Subject: Twin-wheel barrow for stable yards

Hello,

We supply livery yards and riding schools, and we need a twin-wheel wheelbarrow for feed, bedding, manure and leaves. One person fills it at rest, wheels it over cobbles and door sills, sometimes hauls it backwards up a 1 in 10 ramp, and tips it out forwards on the heap. We expect to take 2,000 a year.

It should hold at least 150 litres level with the rim and carry 130 kg. Nothing may stay bent at one and a half times that load, even if it is left full overnight. People also prop a 25 kg feed sack on the rear edge while they slit it. Raising a full barrow should take no more than 400 N at the two handles together. Nobody should have to reach above 1.9 m to empty it, and the front edge of the tray must not take the landing.

Our stable doors are 800 mm clear. In the store, each barrow gets a bay 1,850 mm long under a shelf at 900 mm. Empty, it should weigh no more than 30 kg, because it is often lifted onto a trailer.

The yards already keep spare wheels, so please use the same: 4.00-8 pneumatic, 400 mm across and 100 mm wide, with sealed hubs of 20 mm bore and 75 mm length, rated at 200 kg each.

It lives outdoors in sun, rain and ammonia, and is hosed down daily. Nobody will repaint it.

You are metal fabricators, and we know that you have no heavy presses for large pieces. Final assembly should be a job for one person with hand tools.

Regards,
Yard equipment purchasing

The designer's answer:

**Lift against reach**

The load is 130 kg, or 1,275 N. Half as much again is 1,913 N, and I size the steel for that. Three moments matter: the hands raising the grips, the barrow balanced with everything on two wheels, and the landing when it is tipped.

The wheels could go right under the load, so that the hands lift almost nothing. Then nothing holds the feet down, and an uneven fill drops the barrow on its nose. I put the axle 260 mm ahead of the load's centre and the feet 496 mm behind the axle, so about half the load rests on the feet.

That fixes the handles. Frame and tray add about 60 N at the grips, and to stay under 400 N the hands must be at least 1,000 mm behind the axle. Longer handles lift more easily, but they fill the bay and raise the hands in tipping. I settle on 1,149 mm to the middle of the grip: 1,275 × 260 / 1,149 + 60 ≈ 350 N. Raised by 8 degrees, the feet clear the ground by 70 mm and the hands are at about 700 mm.

**One tube from hand to front deck**

A separate leg welded under a straight handle makes a weld carry the greatest bending of a lift. Instead, each side rail is one bent run: handle, leg, foot, riser and a level front deck. Handle, leg and riser lie in one upright plane turned out by 10.5 degrees. This spreads the hands to about 620 mm while the decks, 282 mm apart, pass between the tyres.

At the proof load each hand lifts about 246 N, 568 mm from the knee: 140 Nm. A 22 x 1.5 tube would see 302 MPa, above the 235 MPa yield of S235. A 32 x 2.5 tube sees 88 MPa. A load that sticks fast in tipping asks for that wall, and for S355. The bends have a radius of 96 mm, three diameters.

A folded 3 mm angle joins the knees and a 50 x 6 flat bar joins the decks. Two small angles run between them, flush under the tray's floor, and close the triangle of leg, riser and floor. Two braces of 22 x 1.5 pipe run from the middle of the rear member down to the legs and stop them spreading. A curved 3 mm skid under each foot takes the wear. Behind it a 5 mm plate on edge runs back along the ground to under the leg, so that a sack on the rear edge can't tip the empty barrow. If the plate's rear end alone takes the foot's share of the proof load, 480 N, it sees 480 × 24 / 360 = 32 MPa where it leaves the skid.

**Wheels on a bar that only just fits them**

The hubs fix a 20 mm axle. Held only in brackets under the rails, it would overhang 147 mm to the wheel's centre. With 1,080 N on each wheel that is 159 Nm, or 202 MPa. I run it through a tube 500 mm long that reaches from hub to hub, which leaves 38 mm free and 52 MPa under the upright load.

The tube is 26.9 x 2.6. Its weakest place is at the two bolt holes, where it would see about 206 MPa if it carried all the bending alone, so it is S355. Two M8 bolts draw the axle up against the tube's roof, the way the wheels push it. The tube's ends and an outer washer with a split pin give each hub 1 mm of side play, with nothing to set.

**Landing on its nose**

Without help, the tray's lip would strike the ground at about 70 degrees. A low bumper between the wheels would stop the roll but leave the lip to take the rest. I continue the rails' tube forwards into a hoop: two runners rise from a nose to shoulders and meet in a bar under the lip. The nose lands at 54 degrees. The barrow then rolls over the shoulders, and the lip first touches at 96 degrees, when the front wall falls at 52 degrees.

At landing, with 1,913 N of load and the barrow's own 290 N, each runner takes 1,100 N about 200 mm ahead of the axle bracket: 139 MPa.

**A tray that doesn't rust or weigh too much**

The tray needs about 1.6 m² of sheet. In 1 mm steel that is 13 kg, which would take the barrow past 30 kg, and it needs a heavy press. Injection moulding needs a very large mould. HDPE of 5 mm weighs about 7.5 kg and vacuum forms over a one-sided tool, which suits 2,000 a year. Forming asks for tapered walls, large radii and no solid ribs. The side outline is 0.34 m² and the mean width 0.51 m, so about 173 litres outside and about 170 inside. The floor narrows to about 390 mm at its front, to sit between tyres 476 mm apart.

The tall rear wall needs a tie to the handles. A welded tie would have to match a formed tray that varies with shrinkage. I use a loose hoop of 22 x 1.5 pipe, held by a moulded clamp on each handle. The clamps slide and turn until the holes line up.

**Making and assembling it**

Tubes are CNC bent and drilled; brackets, heel plates and rear member are laser cut; bars and angles are sawn. The frame is MIG welded in a jig, then hot-dip galvanised at 70 µm. Paint would chip at the feet and nose. The zinc bath needs a vent in every hollow, and the same holes drain the frame. The rear hoop is galvanised on its own. Clamps are PA6-GF30 and grips TPE, both small mouldings. Wheels, screws, nuts, washers and pins are bought.

After galvanising, the axle slides in and is bolted, then wheels, washers and pins go on. The clamps slide over the bare handles, sprung open slightly to pass the bend, and take the rear hoop. The tray drops on, all eight of its screws are started, then everything is tightened, the clamps to 3 Nm. The grips go on last.

**Against the yard's list**

- 150 litres: met, about 170.
- 130 kg with half as much again: the steel meets it in lifting (88 MPa), on the wheels (206 against 355 MPa) and at landing if the blow no more than doubles the load (2 × 139 = 278 MPa); the blow itself, and how far the overhung wheels bend the axle brackets, are to be tested. **The tray meets it only narrowly** on my cautious estimate, which has HDPE of 4 mm at its lasting limit from about 1,560 N against 1,913 N. The walls are therefore 5 mm after forming: even if their strength grows only in step with thickness, they last to 1,560 × 5 / 4 = 1,950 N. With the fill spread over floor and walls I expect better, but that is only 2% to spare, so a proof load left overnight must settle it. If the tray stays bent, its walls need formed steps to stiffen them.
- Tipping a load that sticks fast: not settled. On the shoulders the wheels are off the ground, so the lever reaches back to the front cross member, about 468 mm. If none of the load leans on the lip bar, a 32 x 2 tube in S235 would see 387 MPa against 235 at the proof load, and 275 MPa even with 130 kg. The rails and the hoop are therefore of 32 x 2.5 tube in S355: 1,100 × 468 / 1,586 = 325 MPa against 355. That is close, and leaves out the sideways bending from shoulders set wider than the decks. This must be worked out, then tested with the proof load stuck fast; if it is too much, the rails need a sleeve at the front cross member.
- 25 kg sack on the rear edge: the hoop is strong enough, 245 × 388 / 4 / 464 = 51 MPa. The clamps need to hold about 40 N along the handle; I estimate 275 N at the worst fit, still to be tested. Standing is met, even when the barrow is empty. On the curved skids alone its 290 N would act about 270 mm ahead of the feet, so 78 Nm, and the sack on the outermost edge, 319 mm behind them, makes 78 Nm too: nothing to spare. The heel plates reach 90 mm farther back along the ground, which leaves 290 × 0.36 = 104 Nm against 245 × 0.229 = 56 Nm.
- Lift under 400 N: met, 350 N.
- Reach under 1.9 m: met, the grips' ends rise to 1.64 m at 96 degrees.
- Front edge spared the landing: met, the hoop lands first.
- 800 mm door: met, 685 mm wide.
- 1,850 mm bay and 900 mm shelf: met, 1,645 and 808 mm.
- 30 kg empty: to be weighed. The model's 28.9 kg leaves out the zinc, about 0.7 kg for 1.4 m² inside and out. That makes 29.6 kg, with only 0.4 kg to spare. Forming leaves some of the tray thicker than its 5 mm walls, and 0.3 mm more on average uses that up, so the sheet must be settled with the former first.
- The yards' wheels: met. Each carries about 110 kg at the proof load, against 200.
- Cobbles and door sills: the raised feet clear sills under 70 mm. Jolts aren't in my sums, so a full barrow must be run over both.
- Ramp: each grip is pulled with about 80 N; its hold on the handle is to be tested.
- Weather: zinc and UV-stabilised HDPE need no paint, but their life in ammonia is to be tested. About 3 mm of water stays in each foot; unless that test shows it harmless, the foot needs a drain through the skid.
- One person with hand tools: met for the bolted joints and wheels; the push that the tight grips need is to be tested.

Two more points stay open. The tray's plain side walls bulge under a full loose load, by an estimated 13 to 21 mm each at 4 mm thick and somewhat less at 5 mm; if they don't spring back, they need the steps too. A hard sideways kerb strike at the tread of one wheel, from roughly 1.9 kN, may start to yield the axle at the hub's inner face; the hubs allow no thicker bar, so it needs a stronger steel than C45, such as quenched and tempered 42CrMo4.

design.py (build123d, millimetres) builds the pieces and their assembly, and ends with product, the parts list, where each made piece names the folder of its shop programs. Its other words: bodies: what moves as one, the first standing still; joins: how the copies of a body hold; joints: a tree, each at 0 in the pose drawn; holds_by: the pair that keeps a setting, or hand, or load; rolls: how it runs on the floor; order: each copy with the way it comes from, and how far; show: about six seconds of the product at work; set: formed after fitting; along: threaded on before the wire is fixed; carries: the load of its use; yearly: how many are made in a year; spec: the ratings, loads, sizes and flows of such a product.

FILE: design.py
"""Twin-wheel stable wheelbarrow, 170 litres. The legs stand at y = 0; the barrow points toward +y."""
from math import asin, atan2, cos, degrees, pi, radians, sin, tan

from build123d import *


# Side rails: handle and leg lie in one upright plane, which is turned out by SPLAY
TUBE, TUBE_WALL, BEND_R = 32, 2.5, 96
LEG_X, SPLAY, KNEE_Z, RISER_SLOPE = 206, 10.5, 280, 52
HANDLE_L, HANDLE_SLOPE, HOLD_L, HOLD_SLOPE = 515, 29, 170, 5.5
RAIL_PAST_AXLE = 70
DRAIN, DRAIN_ANGLE = 8, 48
SUMP_ANGLE = 60  # a second drain, so far up the outer side of the foot's lowest point
SKID_W, SKID_T, SKID_BACK, SKID_FRONT = 20, 3, 35, 25  # the skid wraps so many degrees behind and ahead of the floor
HEEL_FROM, HEEL_TO = 25, 90  # where the heel plate stands on the ground, measured back from the foot's lowest point

# Tipping hoop, of the rails' tube: it spreads into two runners, and bends back at their shoulders to lie under the tray's lip
STUB_L, NOSE_X, NOSE_Y, SHOULDER_X, SHOULDER_L, SHOULDER_LEAN = 70, 215, 900, 260, 180, 11
LIP_SCREW_X = 90
NOSE_VENT_AT, SHOULDER_VENT_AT = 110, 55  # holes for galvanising and for water, measured from the corners

# Cross members and floor bearers
FLOOR_Z, SHEET, FOLD_R = 314, 3, 3
CROSS_L, CROSS_LEG, CROSS_Y, COPE_GAP = 416, 38, -11, 0.08
CROSS_SCREW_X, CROSS_SCREW_IN = 147, 19
BAR_L, BAR_W, BAR_T, BAR_Y = 380, 50, 6, 445  # front cross member
BAR_SCREW_X, BAR_HOLE = 95, 11  # wide holes allow for the tray's shrinkage
BEARER_X, BEARER_LEG, BEARER_T = 80, 20, 3

# Rear hoop and braces
PIPE, PIPE_WALL, PIPE_R = 22, 1.5, 66
FLAT_L, EYE = 32, 13  # a pressed end, and its hole from the tip
VENT, VENT_AT = 10, 42  # galvanising vents, measured from the pressed end
HOOP_X, HOOP_SCREW_X = 194, 104
BRACE_X, BRACE_FLAT = 25, 40  # where a brace meets the cross member, falling at 45 degrees; its pressed ends

# Tray, measured from the top of its rear rim
TRAY_L, TRAY_W, TRAY_WALL = 1240, 685, 5
RIM_Y, RIM_Z, RIM_RISE = -225, 677, 6
RIM_W, RIM_R, RIM_SCREW_IN = 46, 80, 27
LIP_H, LIP_R, LIP_DRAFT, FLANGE, FLANGE_R, MOUTH_R = 21, 9, 12, 4, 9, 10
SIDE_DRAFT, CORNER_R, FLOOR_R, FLOOR_REAR = 13.5, 50, 30, -62
FLOOR_FRONT, LOAD_Y = 470, 330  # the floor's front end and the middle of a full load

# Clamps and grips
CLAMP_AT, CLAMP_W, BAND, BAND_RIB, RIB_W, CLAMP_DRAFT = 280, 26, 3.5, 2, 3, 1
EAR_X, EAR_Y, EAR_ROOT, EAR_WALL, BOLT_Y = 16, 45, 24, 2.5, 35
CLAMP_BORE, SLOT, BORE_DRAFT = 32.2, 3.8, 0.6  # as moulded: the band slides on the zinc, and the ears' tips nip the hoop's pressed end
SLOT_ROOT = 6  # the slot widens toward the band, so that the bolt, at 3 Nm, levers the band tight about the tips
GRIP_L, GRIP_D, GRIP_SWELL, GRIP_END, GRIP_BORE = 110, 37, 39, 3.5, 31
GRIP_COLLAR, GRIP_CAP, GRIP_BELLY = 10, 16, 0.5
GRIP_RIBS, GRIP_RIB_H, GRIP_RIB_R = 16, 0.5, 1.5  # a knurl of ribs in the bore bites on the handle
GRIP_MOUTH, GRIP_LEAD = 33, 3  # a cone leads the handle in

# Axle: bright bar, h9, bolted tight against the roof of a tube that reaches from hub to hub
AXLE_TUBE_D, AXLE_TUBE_WALL, AXLE_TUBE_L, AXLE_Y = 26.9, 2.6, 500, 590
AXLE_D, AXLE_TIP, AXLE_CHAMFER, AXLE_BOLT_X, TAP_DEPTH, TAP_DRILL, TAP_DRILL_DEPTH = 20, 6, 1, 80, 14, 6.8, 16
BRACKET_L, BRACKET_FOOT, BRACKET_T = 110, 50, 5
SIDE_PLAY, THRUST_T, PIN_D = 1, 3, 4

# Wheels, bought complete: 4.00-8 tyres at 2 bar on rims of ETRTO 2.50A x 8, TR13 valves, hubs 20 x 75 with sealed bearings
TYRE_D, TYRE_W, BEAD_D, CARCASS, CROWN_R = 400, 100, 201.5, 5, 60
TREAD, BLOCKS, BLOCK_R, ROW_STEP, FLANK_RIB = 4, 48, 11, 18, 1.5
SEAT_D, SEAT_W, SEAT_TAPER, HORN_D, HORN_W, HORN_R, WHEEL_WALL = 202.4, 63.5, 5, 225.5, 10, 6.5, 4
WELL_D, WELL_W, DISC_T, VALVE_D = 176, 14, 3, 11.5
SPOKES, SPOKE_T, SPOKE_WAIST = 10, 3, (60, 16)
HUB_L, HUB_D, HUB_BORE, HUB_PROUD, BEARING_D, BEARING_W = 75, 56, 40, 2, 47, 12
SLEEVE_D, SLEEVE_BORE, SLEEVE_SHOULDER = 25, 20.2, 29  # the sleeve carries both bearings and stands proud of them

# M8 fasteners
M8, HOLE, WASHER_T, FLOOR_SCREW_L, LIP_SCREW_L, HOOP_SCREW_L, BOLT_L = 8, 9, 1.6, 25, 50, 45, 16


def left(p):
    return Vector(-p.X, p.Y, p.Z)


def unit(a, b):
    return (b - a).normalized()


def polar(length, angle):
    return Vector(length * cos(radians(angle)), length * sin(radians(angle)))


X, Y, Z = Vector(1, 0, 0), Vector(0, 1, 0), Vector(0, 0, 1)
FLAT_T, FLAT_W, TAPER_L = 2 * PIPE_WALL, pi * (PIPE - PIPE_WALL) / 2 + PIPE_WALL, 1.2 * PIPE

# The right rail's corners, from the handle over knee, heel and crest to the front of its level deck
DECK_Z, FOOT_Z = FLOOR_Z - BAR_T - TUBE / 2, SKID_T + TUBE / 2 + BEND_R
LEG = Plane((LEG_X, 0, KNEE_Z), x_dir=polar(1, 90 + SPLAY), z_dir=polar(1, SPLAY))
KNEE, FOOT = LEG.origin, LEG.shift_origin(LEG.from_local_coords((BEND_R, FOOT_Z - KNEE_Z)))
ELBOW = LEG.from_local_coords(polar(HANDLE_L, 180 - HANDLE_SLOPE))
HANDLE_END = LEG.from_local_coords(polar(HANDLE_L, 180 - HANDLE_SLOPE) + polar(HOLD_L, 180 - HOLD_SLOPE))
HEEL = Vector(LEG_X, 0, FOOT_Z - BEND_R * tan(radians(45 + RISER_SLOPE / 2)))
CREST = HEEL + (LEG.x_dir / tan(radians(RISER_SLOPE)) + Z) * (DECK_Z - HEEL.Z)
AXLE = Vector(0, AXLE_Y, TYRE_D / 2)
RAIL_END = Vector(CREST.X, AXLE_Y + RAIL_PAST_AXLE, DECK_Z)
RAIL = [p - KNEE for p in (HANDLE_END, ELBOW, KNEE, HEEL, CREST, RAIL_END)]
DRAIN_WAY, SUMP_WAY = -Z.rotate(Axis((0, 0, 0), LEG.z_dir), -DRAIN_ANGLE), -Z.rotate(Axis((0, 0, 0), LEG.x_dir), -SUMP_ANGLE)
DRAINS = [(FOOT.origin - KNEE + DRAIN_WAY * (BEND_R + TUBE / 2), DRAIN_WAY, DRAIN),  # mouth, way out, size
          (FOOT.origin - KNEE - Z * BEND_R + SUMP_WAY * TUBE / 2, SUMP_WAY, VENT)]

# Cross members, bearers and the right brace
BEARER_L = BAR_Y - BAR_W / 2 - CROSS_Y
CROSS = Vector(0, CROSS_Y, FLOOR_Z)
CROSS_FACES = Plane(Vector(), x_dir=X, z_dir=-Z), Plane.XZ  # outsides of flange and web, looking into the metal
BRACE_TOP = CROSS + (BRACE_X, -SHEET / 2, -CROSS_LEG)
BRACE_RUN = LEG_X - TUBE / 2 / cos(radians(SPLAY)) - BRACE_X
BRACE_FOOT = Vector(BRACE_X + BRACE_RUN, 0, BRACE_TOP.Z - BRACE_RUN)
BRACE_L = round((BRACE_FOOT - BRACE_TOP).length + FLAT_W - 0.5, 1)
BRACE_VENT_X = BRACE_L / 2 - BRACE_FLAT - VENT_AT

# The tray, its screws, and the two hoops that carry its rim
TRAY = Plane((0, RIM_Y, RIM_Z)).rotated((RIM_RISE, 0, 0))
FLOOR_SCREWS = [Vector(s * x, y, FLOOR_Z + TRAY_WALL) for x, y in ((CROSS_SCREW_X, CROSS_Y - CROSS_SCREW_IN), (BAR_SCREW_X, BAR_Y)) for s in (1, -1)]
RIM_SCREWS = [Vector(s * x, y) for x, y in ((HOOP_SCREW_X, RIM_SCREW_IN), (LIP_SCREW_X, TRAY_L - RIM_SCREW_IN)) for s in (1, -1)]
HOOP_TOP = TRAY.from_local_coords((0, RIM_SCREW_IN, -TRAY_WALL - PIPE / 2))
LIP_BAR = TRAY.from_local_coords((0, TRAY_L - RIM_SCREW_IN, -TRAY_WALL - TUBE / 2))
CLAMP = Plane(KNEE + unit(KNEE, ELBOW) * CLAMP_AT, x_dir=(HOOP_TOP + X * HOOP_X - KNEE).cross(ELBOW - KNEE), z_dir=ELBOW - KNEE)
HOOP_CORNER, HOOP_EYE = X * HOOP_X, CLAMP.from_local_coords((0, BOLT_Y)) - HOOP_TOP
HOOP_TIP = Plane(HOOP_EYE + unit(HOOP_CORNER, HOOP_EYE) * EYE, x_dir=CLAMP.x_dir, z_dir=HOOP_CORNER - HOOP_EYE)
HOOP_VENT = Plane(HOOP_TIP.offset(FLAT_L + VENT_AT).origin, z_dir=X.cross(HOOP_EYE))

# The right half of the tipping hoop, measured from the middle of its bar
NOSE, SHOULDER = Vector(NOSE_X, NOSE_Y, DECK_Z) - LIP_BAR, X * SHOULDER_X - Z.rotate(Axis.X, SHOULDER_LEAN) * SHOULDER_L
RUNNER = [RAIL_END - LIP_BAR, RAIL_END + Y * STUB_L - LIP_BAR, NOSE, SHOULDER, X * SHOULDER_X]
RUNNER_VENTS = [(NOSE + unit(NOSE, RUNNER[1]) * NOSE_VENT_AT, -Z),  # place on the tube's axis, way out
                (SHOULDER + unit(SHOULDER, RUNNER[-1]) * SHOULDER_VENT_AT, Y.rotate(Axis.X, SHOULDER_LEAN))]
NOSE_BEND = FilletPolyline(*RUNNER[1:4], radius=BEND_R).edges().filter_by(GeomType.CIRCLE)[0]
TIP = int(min(degrees(asin((AXLE.Z - TUBE / 2) / (p - X * p.X).length) + atan2(p.Z, p.Y))
              for p in (NOSE_BEND @ (k / 20) + LIP_BAR - AXLE for k in range(21))))

# Along the axle, from its tube outward
AXLE_TUBE = AXLE - Z * ((AXLE_TUBE_D - AXLE_D) / 2 - AXLE_TUBE_WALL)
WHEEL_X = (AXLE_TUBE_L + SIDE_PLAY + HUB_L) / 2
THRUST_X = WHEEL_X + (HUB_L + SIDE_PLAY) / 2
PIN_X = THRUST_X + THRUST_T + PIN_D / 2
AXLE_L = 2 * (PIN_X + AXLE_TIP)
WELL_DEPTH = (SEAT_D - WELL_D) / 2
VALVE = Plane(((SEAT_D + WELL_D) / 4, 0, (WELL_W + WELL_DEPTH) / 2), z_dir=(-1, 0, 1))
ON_FLOOR, FROM_TOP = (Align.CENTER, Align.CENTER, Align.MIN), (Align.CENTER, Align.CENTER, Align.MAX)


def bent_tube(corners, d, wall, radius):
    with BuildPart() as part:
        with BuildLine() as path:
            FilletPolyline(*corners, radius=radius)
        with BuildSketch(Plane(corners[0], z_dir=corners[1] - corners[0])):
            Circle(d / 2)
            Circle(d / 2 - wall, mode=Mode.SUBTRACT)
        sweep(path=path.wire())
    return part.part


def pressed_end(length):
    """The tip of a pipe, pressed shut along x from z = 0 to length, and its run-out to round."""
    with BuildPart() as part:
        with BuildSketch():
            SlotOverall(FLAT_W, FLAT_T, rotation=90)
        extrude(amount=length)
        for wall, mode in ((0, Mode.ADD), (PIPE_WALL, Mode.SUBTRACT)):
            with BuildSketch(Plane.XY.offset(length)):
                SlotOverall(FLAT_W - 2 * wall, max(FLAT_T - 2 * wall, 0.2), rotation=90)
            with BuildSketch(Plane.XY.offset(length + TAPER_L)):
                with BuildLine():
                    for start, arc in ((-70, 140), (70, 40), (110, 140), (250, 40)):
                        CenterArc((0, 0), PIPE / 2 - wall, start, arc)
                make_face(mode=Mode.ADD)
            loft(mode=mode)
    return part.part


def make_right_rail():
    tube = bent_tube(RAIL, TUBE, TUBE_WALL, BEND_R)
    with BuildPart() as part:
        add(tube)
        for mouth, way, d in DRAINS:
            with Locations(Plane(mouth, z_dir=way)):
                Cylinder(d / 2, TUBE / 2, mode=Mode.SUBTRACT)
    return part.part


def make_left_rail():
    return mirror(make_right_rail(), Plane.YZ)


def make_tipping_hoop():
    tube = bent_tube([*RUNNER, Vector()], TUBE, TUBE_WALL, BEND_R)
    with BuildPart() as part:
        add(tube)
        with Locations(Plane(X * LIP_SCREW_X, z_dir=TRAY.z_dir)):
            Cylinder(HOLE / 2, 2 * TUBE, mode=Mode.SUBTRACT)
        with Locations(*[Plane(p, z_dir=way) for p, way in RUNNER_VENTS]):
            Cylinder(VENT / 2, TUBE, align=ON_FLOOR, mode=Mode.SUBTRACT)
        mirror(about=Plane.YZ)
    return part.part


def make_skid():
    with BuildPart() as part:
        with BuildSketch(Plane.XZ.rotated((0, 0, -90 - SKID_BACK))):
            with Locations((BEND_R + (TUBE + SKID_T) / 2, 0)):
                Rectangle(SKID_T, SKID_W)
        revolve(revolution_arc=SKID_BACK + SKID_FRONT)
    return part.part


def make_heel_plate():
    """Stands on edge behind the foot, in the skid's axes; its hollow edge is welded under the skid, clear of the drain."""
    r = BEND_R + TUBE / 2 + SKID_T
    top = -r * cos(radians(SKID_BACK))
    with BuildPart() as part:
        with BuildSketch():
            Polygon((-HEEL_TO, -r), (-HEEL_FROM, -r), (-HEEL_FROM, top), (-HEEL_TO, top), align=None)
            Circle(r, mode=Mode.SUBTRACT)
        extrude(amount=BRACKET_T / 2, both=True)
    return part.part


def cope(face):
    """What the knee of the right rail takes out of one leg of the cross member, in that face's coordinates."""
    centre = LEG.from_local_coords((-BEND_R, -BEND_R * tan(radians(45 - HANDLE_SLOPE / 2))))
    knee = Plane(centre - CROSS, x_dir=-Z, z_dir=LEG.z_dir) * Torus(BEND_R, TUBE / 2 + COPE_GAP)
    near, far = (plane.to_local_coords(section(knee, plane).faces().sort_by(Axis.Y)[-1]) for plane in (face, face.offset(SHEET)))
    return near + far


def make_rear_cross_member():
    """A folded angle whose coped corners sit on the knees; its origin lies on the heel, the flange points to -y."""
    copes = [cope(face) for face in CROSS_FACES]
    with BuildPart() as part:
        with BuildSketch(Plane.YZ) as profile:
            Rectangle(CROSS_LEG, CROSS_LEG, align=Align.MAX)
            with Locations((-SHEET, -SHEET)):
                Rectangle(CROSS_LEG, CROSS_LEG, align=Align.MAX, mode=Mode.SUBTRACT)
            for corner, radius in ((0, FOLD_R + SHEET), (-SHEET, FOLD_R)):
                fillet(profile.vertices().sort_by_distance((corner, corner, 0))[0], radius)
        extrude(amount=CROSS_L / 2)
        for face, notch in zip(CROSS_FACES, copes):
            with BuildSketch(face):
                add(notch)
            extrude(amount=SHEET, mode=Mode.SUBTRACT)
        with Locations((CROSS_SCREW_X, -CROSS_SCREW_IN)):
            Hole(HOLE / 2)
        mirror(about=Plane.YZ)
    return part.part


def make_front_cross_member():
    with BuildPart() as part:
        Box(BAR_L, BAR_W, BAR_T, align=FROM_TOP)
        with GridLocations(2 * BAR_SCREW_X, 0, 2, 1):
            Hole(BAR_HOLE / 2)
    return part.part


def make_floor_bearer():
    """An angle along z with its heel on the axis; it carries the tray's floor and struts the knees against the deck."""
    with BuildPart() as part:
        with BuildSketch():
            Rectangle(BEARER_LEG, BEARER_T, align=Align.MIN)
            Rectangle(BEARER_T, BEARER_LEG, align=Align.MIN)
        extrude(amount=BEARER_L / 2, both=True)
    return part.part


def make_brace():
    """Lies along x with its flats level; both tips are trimmed to 45 degrees, the long edge at +y."""
    end = Plane((BRACE_L / 2, 0, 0), x_dir=Z, z_dir=-X).location * pressed_end(BRACE_FLAT)
    with BuildPart() as part:
        with BuildSketch(Plane.YZ):
            Circle(PIPE / 2)
            Circle(PIPE / 2 - PIPE_WALL, mode=Mode.SUBTRACT)
        extrude(amount=BRACE_L / 2 - BRACE_FLAT - TAPER_L)
        add(end)
        split(bisect_by=Plane(((BRACE_L - FLAT_W) / 2, 0, 0), z_dir=(-1, 1, 0)))
        with Locations(Plane((BRACE_VENT_X, 0, 0), z_dir=Y)):
            Cylinder(VENT / 2, PIPE, align=ON_FLOOR, mode=Mode.SUBTRACT)
        mirror(about=Plane.YZ)
    return part.part


def make_rear_hoop():
    """A U of pipe with pressed, pierced ends; its origin is the middle of the bar that lies under the rim."""
    tube = bent_tube([HOOP_TIP.offset(FLAT_L + TAPER_L).origin, HOOP_CORNER, Vector()], PIPE, PIPE_WALL, PIPE_R)
    end = HOOP_TIP.location * pressed_end(FLAT_L)
    with BuildPart() as part:
        add([tube, end])
        with Locations(Plane(HOOP_EYE, z_dir=CLAMP.x_dir), Plane(X * HOOP_SCREW_X, z_dir=TRAY.z_dir)):
            Cylinder(HOLE / 2, 2 * PIPE, mode=Mode.SUBTRACT)
        with Locations(HOOP_VENT):
            Cylinder(VENT / 2, PIPE, align=ON_FLOOR, mode=Mode.SUBTRACT)
        mirror(about=Plane.YZ)
    return part.part


def tray_hollow(t):
    """The room between the tray's walls, t in from their outside."""
    floor = [TRAY.to_local_coords(Vector(0, y, FLOOR_Z)) for y in (FLOOR_REAR, FLOOR_FRONT)]
    mouth = [Vector(0, y, -TRAY_WALL) for y in (RIM_W, TRAY_L - RIM_W)]
    above = [m + (m - f) * 0.2 for m, f in zip(mouth, floor)]
    with BuildPart() as part:
        with BuildSketch(Plane.YZ):
            Polygon(*[(p.Y, p.Z) for p in (above[0], *floor, above[1])], align=None)
            if t:
                offset(amount=-t, kind=Kind.INTERSECTION)
        extrude(amount=TRAY_W / 2, both=True)
        side = Plane((TRAY_W / 2 - RIM_W, 0, -TRAY_WALL), z_dir=(-X).rotate(Axis.Y, SIDE_DRAFT)).offset(t)
        split(bisect_by=side)
        split(bisect_by=Plane(left(side.origin), z_dir=left(side.z_dir)))
        fillet(part.edges().sort_by(lambda e: e.bounding_box().size.Z)[-4:], CORNER_R - t)
        fillet(part.faces().sort_by(Axis.Z)[0].edges(), FLOOR_R - t)
    return part.part


def tray_form(t):
    """All that lies below the tray's skin, t above its underside: trim flange, lip, rim and hollow."""
    hollow = tray_hollow(t)
    inset = FLANGE + TRAY_WALL - t * tan(radians(45 - LIP_DRAFT / 2))
    with BuildPart() as part:
        with BuildSketch(Plane((0, TRAY_L / 2, t - LIP_H))):
            RectangleRounded(TRAY_W - 2 * inset, TRAY_L - 2 * inset, RIM_R - inset)
        extrude(amount=LIP_H - TRAY_WALL, taper=LIP_DRAFT)
        fillet(part.edges().group_by(Axis.Z)[-1], LIP_R + t)
        with Locations((0, TRAY_L / 2, t - LIP_H)):
            Box(TRAY_W + 2 * RIM_W, TRAY_L + 2 * RIM_W, RIM_Z - FLOOR_Z + RIM_R, align=FROM_TOP)
        fillet(part.faces().filter_by(Plane.XY).sort_by(Axis.Z)[-2].inner_wires()[0].edges(), FLANGE_R - t)
        add(hollow, mode=Mode.SUBTRACT)
        fillet(part.faces().sort_by(Axis.Z)[-1].inner_wires()[0].edges(), MOUTH_R + t)
    return part.part


def make_tray():
    top, under = tray_form(TRAY_WALL), tray_form(0)
    with BuildPart() as part:
        with BuildSketch(Plane((0, TRAY_L / 2, 0))):
            RectangleRounded(TRAY_W, TRAY_L, RIM_R)
        extrude(amount=RIM_Z, both=True)
        add(top, mode=Mode.INTERSECT)
        add(under, mode=Mode.SUBTRACT)
        with Locations(*RIM_SCREWS, *[TRAY.location.inverse() * Pos(p) for p in FLOOR_SCREWS]):
            Cylinder(HOLE / 2, 3 * TRAY_WALL, mode=Mode.SUBTRACT)
    return part.part


def make_clamp():
    """A ribbed band about z with two cored ears toward +y; the bolt runs along x."""
    band_r = TUBE / 2 + BAND
    shoulder = polar(band_r, 10)
    slot = [Vector(SLOT_ROOT / 2, 0), Vector(SLOT_ROOT / 2, EAR_ROOT), Vector(SLOT / 2, EAR_Y), Vector(SLOT / 2, 2 * EAR_Y)]
    walls = [p + X * EAR_WALL for p in slot]
    with BuildPart() as part:
        with BuildSketch() as outline:
            Circle(band_r)
            Polygon(shoulder, (EAR_X, EAR_ROOT), (EAR_X, EAR_Y), (-EAR_X, EAR_Y), (-EAR_X, EAR_ROOT), left(shoulder), align=None)
            fillet(outline.vertices().group_by(Axis.Y)[-1], EAR_WALL + 1)
        extrude(amount=CLAMP_W / 2, taper=CLAMP_DRAFT)
        with BuildSketch():
            Circle(band_r + BAND_RIB)
        extrude(amount=RIB_W / 2, taper=3 * CLAMP_DRAFT)
        with BuildSketch(Plane.XY.offset(CLAMP_W / 2)) as pockets:
            offset(outline.sketch, -EAR_WALL)
            Circle(band_r, mode=Mode.SUBTRACT)
            Polygon(*walls, *map(left, reversed(walls)), align=None, mode=Mode.SUBTRACT)
            fillet(pockets.vertices().filter_by(lambda v: v.Y < band_r or abs(v.X) < EAR_X / 2), 1)
        extrude(amount=(EAR_WALL - CLAMP_W) / 2, taper=CLAMP_DRAFT, mode=Mode.SUBTRACT)
        with Locations(Plane((0, BOLT_Y), z_dir=X)):
            Cylinder(HOLE / 2 + EAR_WALL - 0.5, 2 * EAR_X - EAR_WALL)
        with BuildSketch():
            Circle(CLAMP_BORE / 2)
            Polygon(*slot, *map(left, reversed(slot)), align=None)
        extrude(amount=CLAMP_W, taper=-BORE_DRAFT, mode=Mode.SUBTRACT)
        split(bisect_by=Plane.XY)
        mirror(about=Plane.XY)
        with Locations(Plane((0, BOLT_Y), z_dir=X)):
            Hole(HOLE / 2)
    return part.part

def make_grip():
    """A closed sleeve with a collar, a belly and a swollen cap; the handle's end bears on z = 0, the mouth points to -z."""
    r, swell, mouth = GRIP_D / 2, GRIP_SWELL / 2, GRIP_END - GRIP_L
    with BuildPart() as part:
        with BuildSketch(Plane.XZ) as profile:
            with BuildLine():
                Polyline((0, GRIP_END), (0, 0), (GRIP_BORE / 2, 0), (GRIP_BORE / 2, mouth), (r, mouth))
                ThreePointArc((r, mouth), (swell, mouth + GRIP_COLLAR / 2), (r, mouth + GRIP_COLLAR))
                ThreePointArc((r, mouth + GRIP_COLLAR), (r + GRIP_BELLY, mouth / 2), (r, -GRIP_CAP))
                Polyline((r, -GRIP_CAP), (swell, -GRIP_END), (swell, GRIP_END), (0, GRIP_END))
            make_face()
            fillet(profile.vertices().sort_by_distance((swell, GRIP_END, 0))[0], 1.5 * GRIP_END)
        revolve()
        with BuildSketch():
            with PolarLocations(GRIP_BORE / 2 - GRIP_RIB_H + GRIP_RIB_R, GRIP_RIBS, 180 / GRIP_RIBS):
                Circle(GRIP_RIB_R)
        extrude(amount=mouth)
        with Locations((0, 0, mouth)):
            Cone(GRIP_MOUTH / 2, GRIP_BORE / 2 - 2 * GRIP_RIB_H, GRIP_LEAD, align=ON_FLOOR, mode=Mode.SUBTRACT)
    return part.part

def make_bracket():
    """A plate that saddles the axle tube at the origin; its long edge, toward +y, is welded along the underside of the rail."""
    top = DECK_Z - TUBE / 2 - AXLE_TUBE.Z
    with BuildPart() as part:
        with BuildSketch():
            Polygon((BRACKET_FOOT / 2, 0), (BRACKET_L / 2, top), (-BRACKET_L / 2, top), (-BRACKET_FOOT / 2, 0), align=None)
        extrude(amount=BRACKET_T)
        Hole(AXLE_TUBE_D / 2)
    return part.part


def make_axle_tube():
    with BuildPart() as part:
        Cylinder(AXLE_TUBE_D / 2, AXLE_TUBE_L)
        Hole(AXLE_TUBE_D / 2 - AXLE_TUBE_WALL)
        with Locations(*[Plane(Z * z, z_dir=X) for z in (AXLE_BOLT_X, -AXLE_BOLT_X)]):
            Cylinder(HOLE / 2, AXLE_TUBE_D, align=ON_FLOOR, mode=Mode.SUBTRACT)
    return part.part


def make_axle():
    """The tapped holes are blind, and enter from the side that the load puts in compression."""
    with BuildPart() as part:
        Cylinder(AXLE_D / 2, AXLE_L / 2, align=ON_FLOOR)
        chamfer(part.edges().sort_by(Axis.Z)[-1], AXLE_CHAMFER)
        with Locations(Plane((AXLE_D / 2, 0, AXLE_BOLT_X), z_dir=X)):
            Hole(M8 / 2, TAP_DEPTH)
            Hole(TAP_DRILL / 2, TAP_DRILL_DEPTH)
        with Locations(Plane((0, 0, PIN_X), z_dir=X)):
            Hole(PIN_D / 2)
        mirror(about=Plane.XY)
    return part.part


def ring(outer, bore, length):
    with BuildPart() as part:
        Cylinder(outer / 2, length, align=ON_FLOOR)
        Hole(bore / 2)
    return part.part


def rim_bed():
    """(r, z) of the bed that the tyre and its tube lie in: well, tapered seat and horn."""
    ledge = WELL_W / 2 + WELL_DEPTH
    return [(WELL_D / 2, 0), (WELL_D / 2, WELL_W / 2), (SEAT_D / 2 - (SEAT_W / 2 - ledge) * tan(radians(SEAT_TAPER)), ledge),
            (SEAT_D / 2, SEAT_W / 2), (HORN_D / 2, SEAT_W / 2), (HORN_D / 2, SEAT_W / 2 + HORN_W)]


def make_wheel_rim():
    """Spokes; then bed, rolled horns, disc and hub, with a seat for each bearing."""
    w, bed, hub = WHEEL_WALL, rim_bed(), HUB_L / 2 - HUB_PROUD
    with BuildPart() as part:
        with BuildSketch(Plane.XZ):
            Polygon((HUB_D / 2 - 1, 0), *[(r - w / 2, z) for r, z in bed[:4]], SPOKE_WAIST, (HUB_D / 2 - 1, hub - w), align=None)
        spoke = extrude(amount=SPOKE_T / 2, both=True, mode=Mode.PRIVATE)
        with PolarLocations(0, SPOKES, 180 / SPOKES):
            add(spoke)
        with BuildSketch(Plane.XZ) as profile:
            back = [(r - w, z + w / 2) for r, z in bed[1:3]] + [(r - w, z + w) for r, z in bed[3:5]] + [(HORN_D / 2 - w, bed[-1][1])]
            Polygon(*bed, *reversed(back), (WELL_D / 2 - w, DISC_T / 2), (HUB_D / 2, DISC_T / 2), (HUB_D / 2, hub), (BEARING_D / 2, hub),
                    (BEARING_D / 2, hub - BEARING_W), (HUB_BORE / 2, hub - BEARING_W), (HUB_BORE / 2, 0), align=None)
            for corner, radius in ((bed[4], HORN_R), (back[3], HORN_R - w), (bed[2], w)):
                fillet(profile.vertices().sort_by_distance((*corner, 0))[0], radius)
        revolve()
        mirror(about=Plane.XY)
        with Locations(VALVE):
            Cylinder(VALVE_D / 2, 3 * w, mode=Mode.SUBTRACT)
    return part.part


def make_hub_sleeve():
    with BuildPart() as part:
        Cylinder(SLEEVE_D / 2, HUB_L)
        Cylinder(SLEEVE_SHOULDER / 2, HUB_L - 2 * (HUB_PROUD + BEARING_W))
        Hole(SLEEVE_BORE / 2)
    return part.part


def tread_point(height, angle):
    """(r, z) on the tyre's crown, so high above the carcass and so many degrees from its middle."""
    return Vector(TYRE_D / 2 - TREAD - CROWN_R, 0) + polar(CROWN_R + height, angle)


def tyre_side(t):
    """The line from the rim's seat over flank and shoulder to the crown, t in from the carcass's outside."""
    bead, shoulder = SEAT_W / 2 - t, [tread_point(-t, ROW_STEP * k) for k in (2.75, 1.5, 0.5)]
    with BuildLine(mode=Mode.PRIVATE) as line:
        Line((BEAD_D / 2, bead), (HORN_D / 2, bead))
        ThreePointArc((HORN_D / 2, bead), (0.39 * TYRE_D, TYRE_W / 2 - t), shoulder[0])
        Polyline(*shoulder, (shoulder[-1].X, 0))
    return line.line


def make_tyre():
    """One pitch of the carcass with a rib on each flank and five staggered rows of six-sided blocks, repeated all round."""
    sides, pitch = [tyre_side(0), tyre_side(CARCASS)], 360 / BLOCKS
    with BuildPart() as sector:
        with BuildSketch(Plane.XZ):
            with BuildLine():
                add(sides)
                Line((BEAD_D / 2, SEAT_W / 2), (BEAD_D / 2, SEAT_W / 2 - CARCASS))
                mirror(about=Plane.XZ)
            make_face()
            rib = sides[0].edges().filter_by(GeomType.CIRCLE)[0] @ 0.25
            with Locations(rib, (rib.X, -rib.Y)):
                Circle(FLANK_RIB)
        revolve(revolution_arc=pitch)
        for row in range(-2, 3):
            top = tread_point(TREAD, ROW_STEP * row)
            pad = Plane((top.X, 0, top.Y), x_dir=Y, z_dir=X.rotate(Axis.Y, -ROW_STEP * row))
            with BuildSketch(*[Rot(Z=turn) * pad.location for turn in ([pitch / 2] if row % 2 else [0, pitch])]):
                RegularPolygon(BLOCK_R, 6, rotation=30)
            extrude(amount=-TREAD - CARCASS / 2)
        split(bisect_by=Plane.XZ, keep=Keep.BOTTOM)
        split(bisect_by=Plane.XZ.rotated((0, 0, pitch)))
    first, *others = PolarLocations(0, BLOCKS) * sector.solid()
    return first.fuse(*others, glue=True)


def make_inner_tube():
    side = tyre_side(CARCASS)
    with BuildPart() as part:
        with BuildSketch(Plane.XZ):
            with BuildLine():
                add(side)
                Polyline(*rim_bed()[:3], (BEAD_D / 2, SEAT_W / 2 - CARCASS))
                mirror(about=Plane.XZ)
            make_face()
            offset(amount=-1.5, mode=Mode.SUBTRACT)
        revolve()
        with Locations(VALVE):
            Cylinder(5.5, 18, align=ON_FLOOR)
            Cylinder(3.85, 38, align=ON_FLOOR)
    return part.part


def shank(length):
    with BuildPart() as part:
        Cylinder(M8 / 2, length, align=FROM_TOP)
        chamfer(part.edges().sort_by(Axis.Z)[0], 0.6)
    return part.part


def make_dome_screw(length):
    """ISO 7380-2, button head with flange."""
    stem = shank(length)
    with BuildPart() as part:
        with BuildSketch(Plane.XZ):
            with BuildLine():
                Polyline((3, 4.4), (0, 4.4), (0, 0), (8.9, 0), (8.9, 1.5), (7, 1.5))
                RadiusArc((7, 1.5), (3, 4.4), -8)
            make_face()
        revolve()
        add(stem)
        with BuildSketch(Plane.XY.offset(4.4)):
            RegularPolygon(2.5, 6, major_radius=False)
        extrude(amount=-2.6, mode=Mode.SUBTRACT)
    return part.part


def make_hex_bolt(length):
    stem = shank(length)
    with BuildPart() as part:
        with BuildSketch():
            RegularPolygon(6.5, 6, major_radius=False)
        extrude(amount=5.3)
        add(stem)
    return part.part


def make_nut():
    with BuildPart() as part:
        with BuildSketch():
            RegularPolygon(6.5, 6, major_radius=False)
        extrude(amount=6.8)
        with Locations((0, 0, 6.8)):
            Cone(6.1, 5.2, 2.4, align=ON_FLOOR)
        Hole(M8 / 2)
    return part.part


def make_split_pin():
    """ISO 1234, along x, with its legs spread."""
    grip = AXLE_D / 2 + 1
    with BuildPart() as part:
        with BuildSketch(Plane.YZ):
            Circle(PIN_D / 2 - 0.15)
        extrude(amount=grip + 1, both=True)
        with Locations((grip + 3.5, 0, 0)):
            Torus(2.8, 1.3)
        for s in (1, -1):
            with Locations(Plane((-grip, s * 0.6, 0), z_dir=(-1, s, 0))):
                Cylinder(1.1, 10, align=ON_FLOOR)
    return part.part


def at(origin, way, x_dir=None):
    return Plane(origin, x_dir=x_dir, z_dir=way).location


def pair(origin, way, x_dir=None):
    """A place on the right side and its twin on the left."""
    return [at(origin, way, x_dir), at(left(origin), left(way), x_dir and -left(x_dir))]


# Each bolted joint: the place under the head, and the thickness that it grips
FLOOR_JOINTS = [(at(p, Z), TRAY_WALL + t) for p, t in zip(FLOOR_SCREWS, (SHEET, SHEET, BAR_T, BAR_T))]
RIM_JOINTS = [(TRAY.location * Pos(p), TRAY_WALL + d) for p, d in zip(RIM_SCREWS, (PIPE, PIPE, TUBE, TUBE))]
CLAMP_JOINTS = [(p, 2 * EAR_X) for p in pair(CLAMP.from_local_coords((EAR_X, BOLT_Y)), CLAMP.x_dir)]
JOINTS = FLOOR_JOINTS + RIM_JOINTS + CLAMP_JOINTS

if __name__ == "__main__":
    skid, brace, bearer, clamp, grip, bracket = make_skid(), make_brace(), make_floor_bearer(), make_clamp(), make_grip(), make_bracket()
    heel_plate = make_heel_plate()
    rim, tyre, inner_tube = make_wheel_rim(), make_tyre(), make_inner_tube()
    bearing, sleeve = ring(BEARING_D, SLEEVE_D + 0.2, BEARING_W), make_hub_sleeve()
    floor_screw, lip_screw, hoop_screw = map(make_dome_screw, (FLOOR_SCREW_L, LIP_SCREW_L, HOOP_SCREW_L))
    bolt, nut = make_hex_bolt(BOLT_L), make_nut()
    washer, thrust_washer, pin = ring(16, 8.4, WASHER_T), ring(37, 21, THRUST_T), make_split_pin()
    middle, fall = (BRACE_TOP + BRACE_FOOT) / 2, BRACE_FOOT - BRACE_TOP
    wheels, axle_bolts = pair(AXLE + X * WHEEL_X, X, -Z), pair(AXLE_TUBE + (AXLE_BOLT_X, 0, AXLE_TUBE_D / 2), Z)
    bearings = [w * Pos(Z=z) for w in wheels for z in (HUB_PROUD - HUB_L / 2, HUB_L / 2 - HUB_PROUD - BEARING_W)]
    assembly = Compound(children=[
        Pos(KNEE) * make_right_rail(),  # Right rail-1
        Pos(left(KNEE)) * make_left_rail(),  # Left rail-1
        Pos(LIP_BAR) * make_tipping_hoop(),  # Tipping hoop-1
        Pos(CROSS) * make_rear_cross_member(),  # Rear cross member-1
        Pos(0, BAR_Y, FLOOR_Z) * make_front_cross_member(),  # Front cross member-1
        *[at(CROSS + (s * BEARER_X, BEARER_L / 2, 0), Y * -s, X * -s) * bearer for s in (1, -1)],  # Floor bearer
        at(middle, X.cross(fall), fall) * brace,  # Brace-1
        at(left(middle), fall.cross(X), left(fall)) * brace,  # Brace-2
        at(FOOT.origin, FOOT.z_dir, FOOT.x_dir) * skid,  # Skid-1
        at(left(FOOT.origin), -left(FOOT.z_dir), left(FOOT.x_dir)) * skid,  # Skid-2
        at(FOOT.origin, FOOT.z_dir, FOOT.x_dir) * heel_plate,  # Heel plate-1
        at(left(FOOT.origin), -left(FOOT.z_dir), left(FOOT.x_dir)) * heel_plate,  # Heel plate-2
        TRAY.location * make_tray(),  # Tray-1
        Pos(HOOP_TOP) * make_rear_hoop(),  # Rear hoop-1
        *[p * clamp for p in pair(CLAMP.origin, CLAMP.z_dir, CLAMP.x_dir)],  # Clamp
        *[p * grip for p in pair(HANDLE_END, HANDLE_END - ELBOW)],  # Grip
        *[p * bracket for p in pair(AXLE_TUBE + X * (CREST.X - BRACKET_T / 2), X, Y)],  # Axle bracket
        at(AXLE_TUBE, X, Z) * make_axle_tube(),  # Axle tube-1
        at(AXLE, X, Z) * make_axle(),  # Axle-1
        *[p * thrust_washer for p in pair(AXLE + X * THRUST_X, X)],  # Thrust washer
        *[at(AXLE + X * x, X, Z) * pin for x in (PIN_X, -PIN_X)],  # Split pin
        *[p * rim for p in wheels],  # Wheel rim
        *[p * tyre for p in wheels],  # Tyre
        *[p * inner_tube for p in wheels],  # Inner tube
        *[p * bearing for p in bearings],  # Bearing outer ring
        *[p * sleeve for p in wheels],  # Hub sleeve
        *[p * floor_screw for p, _ in FLOOR_JOINTS],  # Floor screw
        *[p * hoop_screw for p, _ in RIM_JOINTS[:2] + CLAMP_JOINTS],  # Hoop screw
        *[p * lip_screw for p, _ in RIM_JOINTS[2:]],  # Lip screw
        *[p * Pos(Z=WASHER_T) * bolt for p in axle_bolts],  # Bolt
        *[p * washer for p in [p * Pos(Z=-t - WASHER_T) for p, t in JOINTS] + axle_bolts],  # Washer
        *[p * Pos(0, 0, -t - WASHER_T) * Rot(180, 0, 0) * nut for p, t in JOINTS],  # Nut
    ])


def made(folder, material, finish):
    return {"folder": folder, "material": material, "finish": finish}


def copies(name, *numbers):
    return [f"{name}-{n}" for n in numbers]


def put(names, way, travel):
    return {"put": names, "from": list(way), "travel": travel}


def fasten(screw, number, joint):
    """Screw, washer and nut of one bolted joint."""
    way = Plane(JOINTS[joint - 1][0]).z_dir
    return [put(copies(screw, number), way, 55), put(copies("Washer", joint), -way, 25), put(copies("Nut", joint), -way, 25)]


def wheel(n):
    return [f"Wheel rim-{n}", f"Tyre-{n}", f"Inner tube-{n}", *copies("Bearing outer ring", 2 * n - 1, 2 * n)]


def fit_wheel(n, out):
    return [put([*wheel(n), f"Hub sleeve-{n}"], out, 120), put([f"Thrust washer-{n}"], out, 25), put([f"Split pin-{n}"], Z, 35)]


STEEL, TUBE_STEEL, ZINC = "mild steel S235", "structural steel S355", "zinc steel"
WHEEL = "barrow wheel 4.00-8, block tread, 4 ply, sealed hub 20 x 75, 200 kg"
RAILS = ["Right rail-1", "Left rail-1"]
FRAME = {"Right rail": 1, "Left rail": 1, "Tipping hoop": 1, "Rear cross member": 1, "Front cross member": 1, "Floor bearer": 2, "Brace": 2,
         "Skid": 2, "Heel plate": 2, "Tray": 1, "Rear hoop": 1, "Clamp": 2, "Grip": 2, "Axle bracket": 2, "Axle tube": 1, "Axle": 1, "Thrust washer": 2,
         "Split pin": 2, "Floor screw": 4, "Hoop screw": 4, "Lip screw": 2, "Bolt": 2, "Washer": len(JOINTS) + 2, "Nut": len(JOINTS)}
product = {
    "name": "Twin-wheel wheelbarrow, 170 litres",
    "yearly": 2000,
    "pieces": {
        "Right rail": made("right_rail", TUBE_STEEL, ZINC),
        "Left rail": made("left_rail", TUBE_STEEL, ZINC),
        "Tipping hoop": made("tipping_hoop", TUBE_STEEL, ZINC),
        "Rear cross member": made("rear_cross_member", STEEL, ZINC),
        "Front cross member": made("front_cross_member", STEEL, ZINC),
        "Floor bearer": made("floor_bearer", STEEL, ZINC),
        "Brace": made("brace", STEEL, ZINC),
        "Skid": made("skid", STEEL, ZINC),
        "Heel plate": made("heel_plate", STEEL, ZINC),
        "Tray": made("tray", "HDPE", "#527a35 plastic"),  # a UV-stabilised grade
        "Rear hoop": made("rear_hoop", STEEL, ZINC),
        "Clamp": made("clamp", "PA6-GF30", "black plastic"),
        "Grip": made("grip", "TPE", "#2e2b2b plastic"),
        "Axle bracket": made("axle_bracket", STEEL, ZINC),
        "Axle tube": made("axle_tube", TUBE_STEEL, ZINC),
        "Axle": made("axle", "steel C45", ZINC),
        "Wheel rim": {"bought": WHEEL, "material": "PP-GF30", "finish": "black plastic", "grams": 600},
        "Tyre": {"bought": WHEEL, "material": "rubber NR", "finish": "black rubber", "grams": 1300},
        "Inner tube": {"bought": WHEEL, "material": "rubber", "finish": "black rubber", "grams": 280},  # butyl and brass
        "Bearing outer ring": {"bought": WHEEL, "material": "bearing steel 100Cr6", "finish": "steel", "grams": 80},  # with balls and seals
        "Hub sleeve": {"bought": WHEEL, "material": STEEL, "finish": ZINC, "grams": 100},
        "Thrust washer": {"bought": "ISO7089 M20"},
        "Split pin": {"bought": "split pin ISO 1234 4x32", "material": STEEL, "finish": ZINC, "grams": 3, "set": True},
        **{name: {"bought": f"flanged button head screw ISO 7380-2 M8x{length}", "material": "bolt steel 23MnB4", "finish": ZINC,
                  "threads": [{"male": True, "d": M8, "pitch": 1.25, "from": [0, 0, 0], "to": [0, 0, -length]}]}
           for name, length in (("Floor screw", FLOOR_SCREW_L), ("Hoop screw", HOOP_SCREW_L), ("Lip screw", LIP_SCREW_L))},
        "Bolt": {"bought": f"ISO4017 M8x{BOLT_L}"},  # with a locking patch
        "Washer": {"bought": "ISO7089 M8"},
        "Nut": {"bought": "ISO7040 M8"},
    },
    "bodies": {"hubs": copies("Hub sleeve", 1, 2), "right wheel": wheel(1), "left wheel": wheel(2),
               "frame": [f"{name}-{n + 1}" for name, count in FRAME.items() for n in range(count)]},
    "joins": [  # the frame is MIG welded
        *[[rail, piece, "weld"] for n, rail in enumerate(RAILS, 1)
          for piece in ("Rear cross member-1", "Front cross member-1", "Tipping hoop-1", f"Brace-{n}", f"Skid-{n}", f"Axle bracket-{n}")],
        *[[f"{piece}-{n}", "Rear cross member-1", "weld"] for piece in ("Brace", "Floor bearer") for n in (1, 2)],
        *[[f"Floor bearer-{n}", "Front cross member-1", "weld"] for n in (1, 2)],
        *[[f"Axle bracket-{n}", "Axle tube-1", "weld"] for n in (1, 2)],
        *[[f"Heel plate-{n}", f"Skid-{n}", "weld"] for n in (1, 2)],
        *[[f"Clamp-{n}", rail, "clamp"] for n, rail in enumerate(RAILS, 1)],
        *[[f"Grip-{n}", rail, "press"] for n, rail in enumerate(RAILS, 1)],
        *[[f"Bearing outer ring-{n}", f"Wheel rim-{(n + 1) // 2}", "press"] for n in (1, 2, 3, 4)],
        *[[f"Tyre-{n}", f"Wheel rim-{n}", "press"] for n in (1, 2)],
    ],
    "joints": [
        # Frame and axle tip together in the wheels' hubs until the nose lands. The barrow then rolls on along both runners (flat at 70 degrees)
        # and over their shoulders to 96, where the front wall falls at 52 and the lip first meets the ground; that roll is left out
        {"name": "tip", "type": "hinge", "on": "hubs", "moves": "frame", "at": AXLE, "axis": -X, "range": [0, TIP], "holds_by": "hand"},
        *[{"name": name, "type": "hinge", "on": "hubs", "moves": name, "at": AXLE + X * x, "axis": X}
          for name, x in (("right wheel", WHEEL_X), ("left wheel", -WHEEL_X))]],
    "rolls": {"along": Y, "wheels": [["right wheel", "Tyre-1"], ["left wheel", "Tyre-2"]]},
    "order": [
        {"put": ["Right rail-1"]}, put(["Rear cross member-1"], Z, 40), put(["Left rail-1"], -X, 60),
        put(["Front cross member-1"], Z, 20), put(copies("Floor bearer", 1, 2), Z, 30), put(["Tipping hoop-1"], Y, 20),
        put(copies("Brace", 1, 2), -Y, 40), put(copies("Skid", 1, 2), -Z, 30), put(copies("Heel plate", 1, 2), -Z, 30),
        put(copies("Axle bracket", 1, 2), -Z, 20), put(["Axle tube-1"], -Z, 20),
        put(["Axle-1"], X, AXLE_L), put(copies("Washer", 11, 12), Z, 10), put(copies("Bolt", 1, 2), Z, 25),
        *fit_wheel(1, X), *fit_wheel(2, -X),
        *[{"put": [f"Clamp-{n}"], "along": rail} for n, rail in enumerate(RAILS, 1)],  # slid over the bare handle ends of the welded frame
        put(["Rear hoop-1"], X.cross(CLAMP.x_dir), 60), *fasten("Hoop screw", 3, 9), *fasten("Hoop screw", 4, 10),
        put(["Tray-1"], TRAY.z_dir, 450),
        *[s for n in (1, 2, 3, 4) for s in fasten("Floor screw", n, n)],
        *[s for n in (1, 2) for s in fasten("Hoop screw", n, 4 + n) + fasten("Lip screw", n, 6 + n)],
        put(["Grip-1"], unit(ELBOW, HANDLE_END), GRIP_L), put(["Grip-2"], left(unit(ELBOW, HANDLE_END)), GRIP_L),
    ],
    "show": [{"move": {"tip": 8}, "seconds": 0.7}, {"move": {"roll": 900}, "seconds": 2}, {"move": {"tip": TIP}, "seconds": 1.2},
             {"move": {"tip": 8}, "seconds": 1}, {"move": {"roll": 0}, "seconds": 1.5}, {"move": {"tip": 0}, "seconds": 0.6}],
    "carries": [{"on": ["Tray-1"], "newtons": 1913, "at": [0, LOAD_Y, FLOOR_Z + TRAY_WALL]}],  # spread over floor and walls
    "spec": {"size": [1645, 685, 808], "grams": 28900},
}
